**Kick-off: quick change turning and facing holder**

Owners of small lathes, up to 300 mm swing, lose time packing each tool up to centre height. They want one holder per tool, set once and swapped in seconds. We plan about 20,000 a year.

**Fits**
- AXA (100 series) posts. The holder's vertical dovetail has 60 degree flanks, is 42.85 mm wide at its floor and 9.7 mm deep, and measures 25.40 to 25.55 mm between 6.35 mm pins.
- Some posts spread a wedge in the dovetail and draw the holder against the post's side. Others push a piston on the dovetail's floor.
- The post has no height stop. Its top is flat and free.
- Square tool shanks from 3/16 to 1/2 in (4.76 to 12.7 mm), some with sharp corners.

**Must do**
- Take the cut of a 750 W lathe working steel at 45 m/min, with the edge up to 20 mm beyond the holder.
- Give at least 20 mm of height adjustment, set by hand to 0.05 mm.
- Bring the edge back within 0.05 mm after each swap.
- Need only common hand tools.

**Limits**
- 85 mm long, 85 mm high overall, and 32 mm out from the post's side, tool excluded.
- 0.5 kg, for one-handed changes.
- Chips, coolant and years of handling, with ordinary workshop oiling.

**Shop**
We are a general metalworking firm with turning, presswork, welding, milling, grinding and moulding. Outside suppliers cover castings, forgings, heat treatment, springs, fasteners, plating and sintered parts.

# The design

## What the cutting edge asks for

At 45 m/min (0.75 m/s), 750 W gives a cutting force of 750 / 0.75 = 1,000 N, downward. I allow 400 N for feed. With 20 mm of overhang the cut tips the shank about the end of its seat with 20 N m.

The hand is harsher than the cut. About 6 N m on a short key, over an effective arm of 1.1 mm for an M8 screw (thread and point friction 0.15), gives 6,000 / 1.1 = 5,500 N at each screw. That load sizes the block.

## Decisions

**1. One solid block, slot in front and dovetail behind.**
A tool clamp bolted to a dovetail plate would be easier to machine. But 32 mm less the 9.7 mm dovetail and an 11.1 mm slot leaves 11.2 mm for two walls, 5.6 mm each. That is less than one diameter of M6 thread, and it adds a joint that can shift. One block needs only a 4.2 mm web between slot and dovetail (3.9 mm at the slot's corner relief), and is 25 mm thick.

**2. Move the holder for height, not the tool.**
Packing under the shank would need a slot 20 mm taller, and comes in steps. Instead, a nut on an upright stud overhangs the dovetail and lands on the post's top. The setting then travels with the holder.

**3. A slot shallower than the largest shank.**
The slot is 11.1 mm deep and 14.5 mm high. The screws' axis is 6.5 mm behind the front, so 4.6 mm from the back wall, and stands 0.16 mm inside the smallest shank. A 12.7 mm deep slot would house the largest shank fully, but the web would fall to 2.6 mm and, with the screws left there, their axis would miss the smallest by 1.44 mm. I accept that a 1/2 in shank stands 1.6 mm out in front.

**4. A round relief in the slot's lower corner.**
It has a 1 mm radius and cuts 0.3 mm under the floor and behind the wall. A sharp-cornered shank touches both faces, the grinding wheel has run-out, and the root has no sharp corner to crack in the quench.

**5. Four M8 dog-point screws, directly on the shank.**
A pressure bar would spread the load but is one more loose piece. The screws sit 17 and 31 mm each side of the middle, leaving room for the stud.
- Hold-down: if the nearest screw, 7.1 mm from the end, held the cut alone, it would need 20,000 / 7.1 = 2,820 N. It has 5,500 N.
- Feed: 400 N sideways at the edge, 58.1 mm from the middle, puts 400 × 89.1 / 62 = 575 N on the nearer of the two outer screws. Friction of 0.15 on the slot's floor holds 0.15 × 5,500 = 825 N there.
- Length: 20 mm keeps more than 8 mm of thread engaged over the whole shank range. A 16 mm screw would keep 5.6 mm on the smallest shank.
- Point: 5.3 mm is narrower than the thread's root, so a burred screw still comes out.

**6. Hardened 42CrMo4 for the block.**
The screws try to open the slot. I estimate about 740 MPa at its upper root with all four tight, still to be tested. Bar of this thickness bought ready-hardened yields at about 650 MPa, which is too little. Hardened to 40 to 45 HRC, the steel yields at about 1,200 MPa. The lower lip is 11.1 mm thick and the upper 12.5 mm. With the second screw 21.1 mm in from the end, the cut puts 1,000 × 41.1 / 21.1, or about 2,000 N, on the lower lip's end. Even at the lip's front edge, with an 11.4 mm lever, that is about 120 MPa over a 10 mm strip, 10.8 mm thick at the relief, on top of what the screws' clamping causes there.

**7. An M10 x 1 stud in a blind hole.**
The fine thread moves the holder 1 mm a turn, so 0.05 mm is 18 degrees. The hole is 11 mm deep and leaves 1.5 mm of steel over the slot. The stud's 7 mm dog point seats on the flat floor and keeps the thread clear of the tap's run-out. Tightened with 10 N m, it presses with about 7,500 N. The shear through the floor is 7,500 / (π × 7 × 1.5) = 227 MPa. A floor this thin also bends, and that stress must be worked out before release.

The stud stands 8.5 mm behind the front. Further back, the 1.8 mm wall between its thread and the dovetail would thin; further forward, the nut would lose its landing.

**8. A 22 mm knurled height nut.**
Its 20 mm flat face reaches 3.2 mm over the post. A plain 17 mm hexagon nut would reach 1.7 mm, too little once the post's edge is chamfered or worn. The nut clears the inner screws by 2.1 mm.

**9. A wave washer and lock nut above it.**
Pressed 0.4 mm, the washer gives 90 N. This pushes the height nut down against its thread, the same way as the jammed lock nut does, so thread play is taken up before the final setting. The lock nut then presses the washer flat. The stud stands 36.5 mm proud; less 5, 0.3 and 8 mm for nut, flat washer and lock nut, 23.2 mm of travel remains.

## Making 20,000 a year

- **Body:** milled from flat bar, tumbled, oil-hardened, ground on the dovetail, back faces and slot floor, then blackened. A casting would still need all the accurate faces cut. Slot and dovetail run straight through for the cutters. The slot relief is milled in a tilted fixture.
- **Stud:** cold formed from 23MnB4 wire with its point and 5 mm socket, thread rolled, hardened, blackened. Its length and fine-thread point are no stock screw's.
- **Height nut:** turned from 11SMnPb30 bar, with seat and thread in one chucking so that they are square, then blackened.
- **Bought:** four ISO 4028 M8 x 20 screws, 45H; one M10 wave washer, 10.2 x 15 x 0.3; one DIN 934 M10 x 1 nut, class 8, zinc plated.

## Putting it together

1. Wash and dry the body, as threadlocker needs a clean thread.
2. Run in the four clamp screws from above.
3. Put threadlocker on the stud and tighten it onto the hole's floor with 10 N m.
4. Spin on the height nut, seat downward.
5. Drop on the wave washer.
6. Spin on the lock nut and leave it loose.
7. Try the holder on a master post and with a 1/2 in gauge bar, then oil and pack.

## Check against the brief

| Target | Verdict |
|---|---|
| Dovetail, 25.40 to 25.55 mm between pins | Met: 25.50 nominal |
| Wedge and piston posts | To be tested: a piston pushes on the dovetail's floor, with only 3.9 mm of steel at the slot's relief and 1.8 mm beside the stud's thread; the stress in both has to be calculated first, from the piston's force |
| Shanks 4.76 to 12.7 mm, sharp corners | Met at nominal sizes; grip on the smallest to be tested, as the screws' axis stands only 0.16 mm inside it |
| 1,000 N cut at 20 mm overhang | Hold-down met by calculation; root stress to be tested |
| 20 mm of height adjustment | Met: 23.2 mm |
| Set to 0.05 mm | Thread fine enough; drift while jamming to be tested |
| Return within 0.05 mm, swap in seconds | To be tested |
| Common hand tools | Met: 4 and 5 mm keys, 17 mm spanner |
| 85 mm long, 85 mm high | Met: 76.2 and 74.6 mm |
| 32 mm out from the post | Met: 27.5 mm, over the height nut, which overhangs the front by 2.5 mm |
| 0.5 kg | Met: about 0.4 kg, so no lightening pockets are needed |
| Chips and coolant | Met only while oiled; black oxide alone will rust |
| Years of handling | Not shown: fatigue of the slot's roots under repeated clamping is still to be worked out |

Trade-offs I accept:
- On the smallest shank only about 12 mm² of each point bears, at 5,500 / 12 = 460 MPa, so a soft shank will be marked.
- The first jamming sets the washer from 1.5 to about 0.8 mm high. It should still spring back from flat after that.
- The height nut has no spanner flats. Fingers must hold it while the lock nut is jammed, and the height needs checking afterwards. I accept this only on trial: if jamming turns the nut by more than 18 degrees, it must get flats.

design.py (build123d, millimetres) builds the pieces and their assembly, and ends with product, the parts list, where each made piece names the folder of its shop programs. Its other words: bodies: what moves as one, the first standing still; joins: how the copies of a body hold; joints: a tree, each at 0 in the pose drawn; after: joints that move first; holds_by: the pair that keeps a setting, or hand, or load; flexible: thin and springy; stops: copies that meet at the end of a range; order: each copy with the way it comes from, and how far; show: about six seconds of the product at work; stands: false if it is held, hung or bolted down; mounted: what a wall, door or bench holds; comes_out: pulls right out; bends: pressed aside as the other moves; part_of: the larger machine; yearly: how many are made in a year; spec: the ratings, loads, sizes and flows of such a product.

FILE: design.py
"""Quick change turning and facing tool holder, size AXA, No. 1."""
from math import cos, pi, radians, sin, tan

from build123d import *


# Body: its front is at y = 0, its base at z = 0
LENGTH = 76.2
THICKNESS = 25
HEIGHT = 38.1
EDGE_CHAMFER = 0.6
ROOT_R = 0.5  # in the corners of the dovetail and of the slot's roof

# Dovetail for an AXA (100 series) post: 25.5 between 6.35 gauge pins
DOVETAIL_WIDTH = 42.85  # at its floor
DOVETAIL_DEPTH = 9.7
DOVETAIL_ANGLE = 60
DOVETAIL_MOUTH = 35.5  # between the blunted tips
DOVETAIL_Y = THICKNESS - DOVETAIL_DEPTH

# Slot for square tool shanks of 3/16 to 1/2 in
SHANK_MIN = 4.76
SHANK_MAX = 12.7
SLOT_FLOOR = 11.1
SLOT_HEIGHT = 14.5
SLOT_DEPTH = 11.1  # AXA No. 1: 7/16 in, so that the screws stand over the smallest shank at the back wall
SLOT_ROOF = SLOT_FLOOR + SLOT_HEIGHT
LIP_CHAMFER = 0.3

# Round relief through the corner of floor and back wall: a sharp shank seats on both, the grinding wheel
# runs out in it, and the root keeps a radius for the quench
RELIEF_D = 2
RELIEF_UNDERCUT = 0.3
RELIEF_Y = SLOT_DEPTH + RELIEF_UNDERCUT - RELIEF_D / 2
RELIEF_Z = SLOT_FLOOR - RELIEF_UNDERCUT + RELIEF_D / 2

# Clamp screws: ISO 4028 M8 x 20, dog point
SCREW_D = 8
SCREW_PITCH = 1.25
SCREW_LENGTH = 20
SCREW_KEY = 4
SCREW_SOCKET_DEPTH = 5
SCREW_SOCKET_MOUTH = 5
SCREW_CHAMFER = 0.7
SCREW_COUNTERSINK = 9
POINT_D = 5.3
POINT_LENGTH = 4
SCREW_XS = (-31, -17, 17, 31)
SCREW_Y = 6.5
SCREW_Z = 17.5  # of the points

# Height stud: ISO M10 x 1, its dog point tightened onto the floor of a blind hole
STUD_D = 10
STUD_PITCH = 1
STUD_LENGTH = 47.5
STUD_POINT_D = 7
STUD_POINT_LENGTH = 2.5  # it keeps the thread clear of the tap's run-out
STUD_KEY = 5
STUD_SOCKET_DEPTH = 6
STUD_CHAMFER = 0.6
STUD_COUNTERSINK = 10.8
STUD_Y = 8.5
STUD_DRILL_DEPTH = 11
STUD_TAP_DEPTH = STUD_DRILL_DEPTH - 1.5 * STUD_PITCH
STUD_Z = HEIGHT - STUD_DRILL_DEPTH

# Height nut: its underside lands on the post
NUT_D = 22
NUT_T = 5
NUT_FACE_D = 20
NUT_CHAMFER = 0.6  # along the rim
NUT_COUNTERSINK = 10.2
NUT_Z = 49.5
KNURL_PITCH = 0.8  # DIN 82 diamond knurl
KNURL_DEPTH = 0.3
KNURL_ANGLE = 30

# Wave washer for M10, at its free height as sold, the lock nut being backed off. Pressed 0.4, it gives 90 N.
# The first jamming sets it to about 0.8 high; from then on it springs back from flat, with 110 N
WASHER_OD = 15
WASHER_ID = 10.2
WASHER_T = 0.3
WASHER_FREE = 1.5
WASHER_WAVES = 3
WASHER_Z = NUT_Z + NUT_T

# Lock nut: DIN 934 M10 x 1
LOCK_AF = 17
LOCK_T = 8
LOCK_CHAMFER_ANGLE = 30
LOCK_Z = 61

FROM_BASE = (Align.CENTER, Align.CENTER, Align.MIN)
FROM_FRONT = (Align.CENTER, Align.MIN)


def body_plan():
    """The body's outline from above."""
    with BuildSketch() as plan:
        Rectangle(LENGTH, THICKNESS, align=FROM_FRONT)
        with Locations((0, DOVETAIL_Y)):
            Trapezoid(DOVETAIL_WIDTH, DOVETAIL_DEPTH, DOVETAIL_ANGLE, align=FROM_FRONT, mode=Mode.SUBTRACT)
            Rectangle(DOVETAIL_MOUTH, DOVETAIL_DEPTH, align=FROM_FRONT, mode=Mode.SUBTRACT)
        fillet(plan.vertices().group_by(Axis.Y)[1], ROOT_R)
        rows = plan.vertices().group_by(Axis.Y)
        chamfer(rows[0] + rows[-1], EDGE_CHAMFER)
    return plan.sketch


def make_body():
    with BuildPart() as body:
        extrude(body_plan(), amount=HEIGHT)
        levels = body.edges().group_by(Axis.Z)
        chamfer(levels[0] + levels[-1], EDGE_CHAMFER)

        # Tool slot
        with BuildSketch(Plane.YZ) as slot:
            with Locations((0, SLOT_FLOOR)):
                Rectangle(SLOT_DEPTH, SLOT_HEIGHT, align=Align.MIN)
            fillet(slot.vertices().group_by(Axis.X)[-1], ROOT_R)
            with Locations((RELIEF_Y, RELIEF_Z)):
                Circle(RELIEF_D / 2)
        extrude(amount=LENGTH / 2, both=True, mode=Mode.SUBTRACT)
        front_edges = body.edges().filter_by(Axis.X).group_by(Axis.Y)[0]
        chamfer(front_edges.sort_by(Axis.Z)[1:-1], LIP_CHAMFER)

        # Tapped holes in the upper lip
        with Locations(*[(x, SCREW_Y, HEIGHT) for x in SCREW_XS]):
            CounterSinkHole(SCREW_D / 2, SCREW_COUNTERSINK / 2, HEIGHT - SLOT_ROOF, 90)
        with Locations((0, STUD_Y, HEIGHT)):
            CounterSinkHole(STUD_D / 2, STUD_COUNTERSINK / 2, STUD_TAP_DEPTH, 90)
            Hole((STUD_D - STUD_PITCH) / 2, STUD_DRILL_DEPTH)
    return body.part


def make_clamp_screw():
    with BuildPart() as screw:
        with Locations((0, 0, POINT_LENGTH)):
            Cylinder(SCREW_D / 2, SCREW_LENGTH - POINT_LENGTH, align=FROM_BASE)
        chamfer(screw.edges().filter_by(GeomType.CIRCLE), SCREW_CHAMFER)
        Cylinder(POINT_D / 2, POINT_LENGTH, align=FROM_BASE)
        with BuildSketch(Plane.XY.offset(SCREW_LENGTH)):
            RegularPolygon(SCREW_KEY / 2, 6, major_radius=False)
        extrude(amount=-SCREW_SOCKET_DEPTH, mode=Mode.SUBTRACT)
        mouth = SCREW_SOCKET_MOUTH / 2
        with Locations((0, 0, SCREW_LENGTH - mouth)):
            Cone(0, mouth, mouth, align=FROM_BASE, mode=Mode.SUBTRACT)
    return screw.part


def make_stud():
    with BuildPart() as stud:
        with Locations((0, 0, STUD_POINT_LENGTH)):
            Cylinder(STUD_D / 2, STUD_LENGTH - STUD_POINT_LENGTH, align=FROM_BASE)
        chamfer(stud.edges().filter_by(GeomType.CIRCLE), STUD_CHAMFER)
        Cylinder(STUD_POINT_D / 2, STUD_POINT_LENGTH, align=FROM_BASE)
        with BuildSketch(Plane.XY.offset(STUD_LENGTH)):
            RegularPolygon(STUD_KEY / 2, 6, major_radius=False)
        extrude(amount=-STUD_SOCKET_DEPTH, mode=Mode.SUBTRACT)
    return stud.part


def make_height_nut():
    with BuildPart() as nut:
        with BuildSketch(Plane.XZ):
            Polygon((0, 0), (NUT_FACE_D / 2, 0), (NUT_D / 2, NUT_CHAMFER),
                    (NUT_D / 2, NUT_T - NUT_CHAMFER), (NUT_FACE_D / 2, NUT_T), (0, NUT_T), align=None)
        revolve(axis=Axis.Z)
        with Locations(Plane.XY.offset(NUT_T), -Plane.XY):
            CounterSinkHole(STUD_D / 2, NUT_COUNTERSINK / 2, NUT_T, 90)

        # Diamond knurl: a ring of vee grooves leaning each way
        teeth = round(pi * NUT_D * cos(radians(KNURL_ANGLE)) / KNURL_PITCH)
        ring = PolarLocations(NUT_D / 2 - KNURL_DEPTH, teeth).locations
        vee = 1.2 * KNURL_DEPTH
        for lean in (KNURL_ANGLE, -KNURL_ANGLE):
            with BuildSketch(*[Pos(Z=NUT_T / 2) * place * Rot(X=lean) for place in ring]):
                Polygon((0, 0), (vee, -vee), (vee, vee), align=None)
            extrude(amount=NUT_T, both=True, mode=Mode.SUBTRACT)
    return nut.part


def washer_wave(radius):
    """A waved circle on the washer's underside, with a trough toward -y."""
    rise = (WASHER_FREE - WASHER_T) / 2
    angles = [radians(a) for a in range(0, 360, 10)]
    points = [(radius * sin(a), -radius * cos(a), rise * (1 - cos(WASHER_WAVES * a))) for a in angles]
    return Edge.make_spline(points, periodic=True)


def make_wave_washer():
    with BuildPart() as washer:
        underside = Face.make_surface_from_curves(washer_wave(WASHER_ID / 2), washer_wave(WASHER_OD / 2))
        extrude(underside, amount=WASHER_T, dir=(0, 0, 1))
    return washer.part


def make_lock_nut():
    with BuildPart() as nut:
        with BuildSketch():
            hexagon = RegularPolygon(LOCK_AF / 2, 6, major_radius=False)
        extrude(amount=LOCK_T)
        drop = (hexagon.radius - LOCK_AF / 2) * tan(radians(LOCK_CHAMFER_ANGLE))
        with BuildSketch(Plane.XZ):
            Polygon((0, 0), (LOCK_AF / 2, 0), (hexagon.radius, drop),
                    (hexagon.radius, LOCK_T - drop), (LOCK_AF / 2, LOCK_T), (0, LOCK_T), align=None)
        revolve(axis=Axis.Z, mode=Mode.INTERSECT)
        with Locations(Plane.XY.offset(LOCK_T), -Plane.XY):
            CounterSinkHole(STUD_D / 2, STUD_COUNTERSINK / 2, LOCK_T, 90)
    return nut.part


if __name__ == "__main__":
    clamp_screw = make_clamp_screw()
    assembly = Compound(children=[
        Location() * make_body(),  # Body-1
        *[Location((x, SCREW_Y, SCREW_Z)) * clamp_screw for x in SCREW_XS],  # Clamp screw
        Location((0, STUD_Y, STUD_Z)) * make_stud(),  # Stud-1
        Location((0, STUD_Y, NUT_Z)) * make_height_nut(),  # Height nut-1
        Location((0, STUD_Y, WASHER_Z)) * make_wave_washer(),  # Wave washer-1
        Location((0, STUD_Y, LOCK_Z)) * make_lock_nut(),  # Lock nut-1
    ])


def thread(male, d, pitch, start, end, x=0, y=0):
    return {"male": male, "d": d, "pitch": pitch, "from": [x, y, start], "to": [x, y, end]}


def screw_turn(lift):
    """Degrees that raise a clamp screw by so many mm."""
    return 360 * lift / SCREW_PITCH


def nut_turn(lift):
    """Degrees that raise a nut on the stud by so many mm."""
    return 360 * lift / STUD_PITCH


UP, DOWN = [0, 0, 1], [0, 0, -1]
CLAMPS = {f"clamp {n}": f"Clamp screw-{n}" for n in range(1, len(SCREW_XS) + 1)}
CLAMP_FORCE = 5500  # N: 6 N m on the key, with a friction of 0.15 in the thread and under the point
SCREW_DOWN = screw_turn(SLOT_FLOOR - SCREW_Z)  # point on the slot's floor
SCREW_OUT = screw_turn(HEIGHT - SCREW_Z - POINT_LENGTH)
STUD_TOP = STUD_Z + STUD_LENGTH
NUT_DOWN = nut_turn(HEIGHT - NUT_Z)  # on the body's top
NUT_GAP = nut_turn(LOCK_Z - WASHER_Z - WASHER_T)  # closed, it presses the washer flat and jams the nuts
LOCK_UP = nut_turn(STUD_TOP - LOCK_T - LOCK_Z)  # flush with the stud's top
LOCK_OUT = nut_turn(STUD_TOP - LOCK_Z)
NUT_UP = LOCK_UP + NUT_GAP
LOCK_DOWN = NUT_DOWN - NUT_GAP

product = {
    "name": "Quick change turning and facing tool holder, AXA No. 1",
    "yearly": 20000,
    "part_of": "lathe with a quick change tool post",
    "stands": False,
    "mounted": ["Body-1"],  # in use, the post grips its dovetail
    "pieces": {
        "Body": {"folder": "body", "material": "alloy steel 42CrMo4", "finish": "blackened steel",
                 "threads": [thread(False, STUD_D, STUD_PITCH, HEIGHT, HEIGHT - STUD_TAP_DEPTH, y=STUD_Y)]
                 + [thread(False, SCREW_D, SCREW_PITCH, HEIGHT, SLOT_ROOF, x, SCREW_Y) for x in SCREW_XS]},
        "Stud": {"folder": "stud", "material": "bolt steel 23MnB4", "finish": "blackened steel",
                 "threads": [thread(True, STUD_D, STUD_PITCH, STUD_POINT_LENGTH, STUD_LENGTH)]},
        "Height nut": {"folder": "height_nut", "material": "free-cutting steel 11SMnPb30", "finish": "blackened steel",
                       "threads": [thread(False, STUD_D, STUD_PITCH, 0, NUT_T)]},
        "Clamp screw": {"bought": "dog point socket set screw ISO 4028 M8 x 20, 45H", "material": "steel, 45H",
                        "finish": "blackened steel", "grams": 5.4,
                        "threads": [thread(True, SCREW_D, SCREW_PITCH, POINT_LENGTH, SCREW_LENGTH)]},
        "Wave washer": {"bought": "wave spring washer 10.2 x 15 x 0.3, for M10, three waves", "material": "spring steel",
                        "finish": "blackened steel", "grams": 0.22, "flexible": True},
        "Lock nut": {"bought": "hexagon nut DIN 934 M10 x 1, class 8", "material": "steel",
                     "finish": "zinc steel", "grams": 11,
                     "threads": [thread(False, STUD_D, STUD_PITCH, 0, LOCK_T)]},
    },
    "bodies": {
        "holder": ["Body-1", "Stud-1"],
        "height nut": ["Height nut-1", "Wave washer-1"],  # the washer is free to turn and slide between the nuts
        "lock nut": ["Lock nut-1"],
        **{name: [copy] for name, copy in CLAMPS.items()},
    },
    "joins": [
        ["Stud-1", "Body-1", "glue"],  # seated on the hole's floor and secured with threadlocker
        ["Wave washer-1", "Height nut-1", "rests"],
    ],
    "joints": [
        # With the lock nut off, washer and height nut come off the stud too
        {"name": "height", "type": "screw", "on": "holder", "moves": "height nut", "at": [0, STUD_Y, NUT_Z],
         "axis": UP, "pitch": STUD_PITCH, "range": [NUT_DOWN, NUT_UP], "after": {"lock": LOCK_UP},
         "holds_by": ["Lock nut-1", "Wave washer-1"]},
        {"name": "lock", "type": "screw", "on": "holder", "moves": "lock nut", "at": [0, STUD_Y, LOCK_Z],
         "axis": UP, "pitch": STUD_PITCH, "range": [LOCK_DOWN, LOCK_OUT], "after": {"height": NUT_DOWN}, "comes_out": True},
        *[{"name": name, "type": "screw", "on": "holder", "moves": name, "at": [x, SCREW_Y, HEIGHT],
           "axis": UP, "pitch": SCREW_PITCH, "range": [SCREW_DOWN, SCREW_OUT], "comes_out": True}
          for name, x in zip(CLAMPS, SCREW_XS)],
    ],
    "stops": [
        {"joint": "height", "at": NUT_DOWN, "between": ["Height nut-1", "Body-1"]},
        {"joint": "height", "at": NUT_UP, "between": ["Wave washer-1", "Lock nut-1"]},
        {"joint": "lock", "at": LOCK_DOWN, "between": ["Lock nut-1", "Wave washer-1"]},
        *[{"joint": name, "at": SCREW_DOWN, "between": [copy, "Body-1"]} for name, copy in CLAMPS.items()],
    ],
    "bends": [["Wave washer-1", "Lock nut-1"]],
    "order": [
        {"put": ["Body-1"]},
        {"put": list(CLAMPS.values()), "from": UP, "travel": 25},
        {"put": ["Stud-1"], "from": UP, "travel": 15},
        {"put": ["Height nut-1"], "from": UP, "travel": 30},
        {"put": ["Wave washer-1"], "from": UP, "travel": 25},
        {"put": ["Lock nut-1"], "from": UP, "travel": 20},
    ],
    "show": [
        {"move": {name: screw_turn(SLOT_FLOOR + SHANK_MAX - SCREW_Z) for name in CLAMPS}, "seconds": 1},
        {"move": {name: screw_turn(SLOT_FLOOR + SHANK_MIN - SCREW_Z) for name in CLAMPS}, "seconds": 1.2},
        {"move": {"lock": LOCK_UP}, "seconds": 0.7},
        {"move": {"height": nut_turn(5)}, "seconds": 0.7},
        {"move": {"height": nut_turn(-7)}, "seconds": 1.2},
        {"move": {"lock": nut_turn(-7) - NUT_GAP}, "seconds": 1.4},
    ],
    "spec": {
        "size": [LENGTH, None, STUD_TOP],
        "grams": 400,
        "mates": [["Body-1", "AXA holder"]],
        # Each screw is its own output: travel in degrees, and its thrust in N on the shank and on the post's top
        "work": [
            {"drive": "clamp 1", "by": "hand", "out": "clamp 1", "travel": screw_turn(SHANK_MAX - SHANK_MIN), "newtons": CLAMP_FORCE},
            {"drive": "height", "by": "finger", "out": "height", "travel": nut_turn(23), "newtons": 100},
        ],
        "loads": [
            {"on": "Body-1", "newtons": 2000, "way": DOWN, "at": [-LENGTH / 2, SCREW_Y, SLOT_FLOOR]},  # a cut of 1000 N at an overhang of 20
            *[{"on": copy, "newtons": CLAMP_FORCE, "way": UP, "at": [x, SCREW_Y, SCREW_Z]} for copy, x in zip(CLAMPS.values(), SCREW_XS)],
            {"on": "Height nut-1", "newtons": 200, "way": UP, "at": [0, DOVETAIL_Y + 2, NUT_Z]},  # dropped onto the post
        ],
    },
}
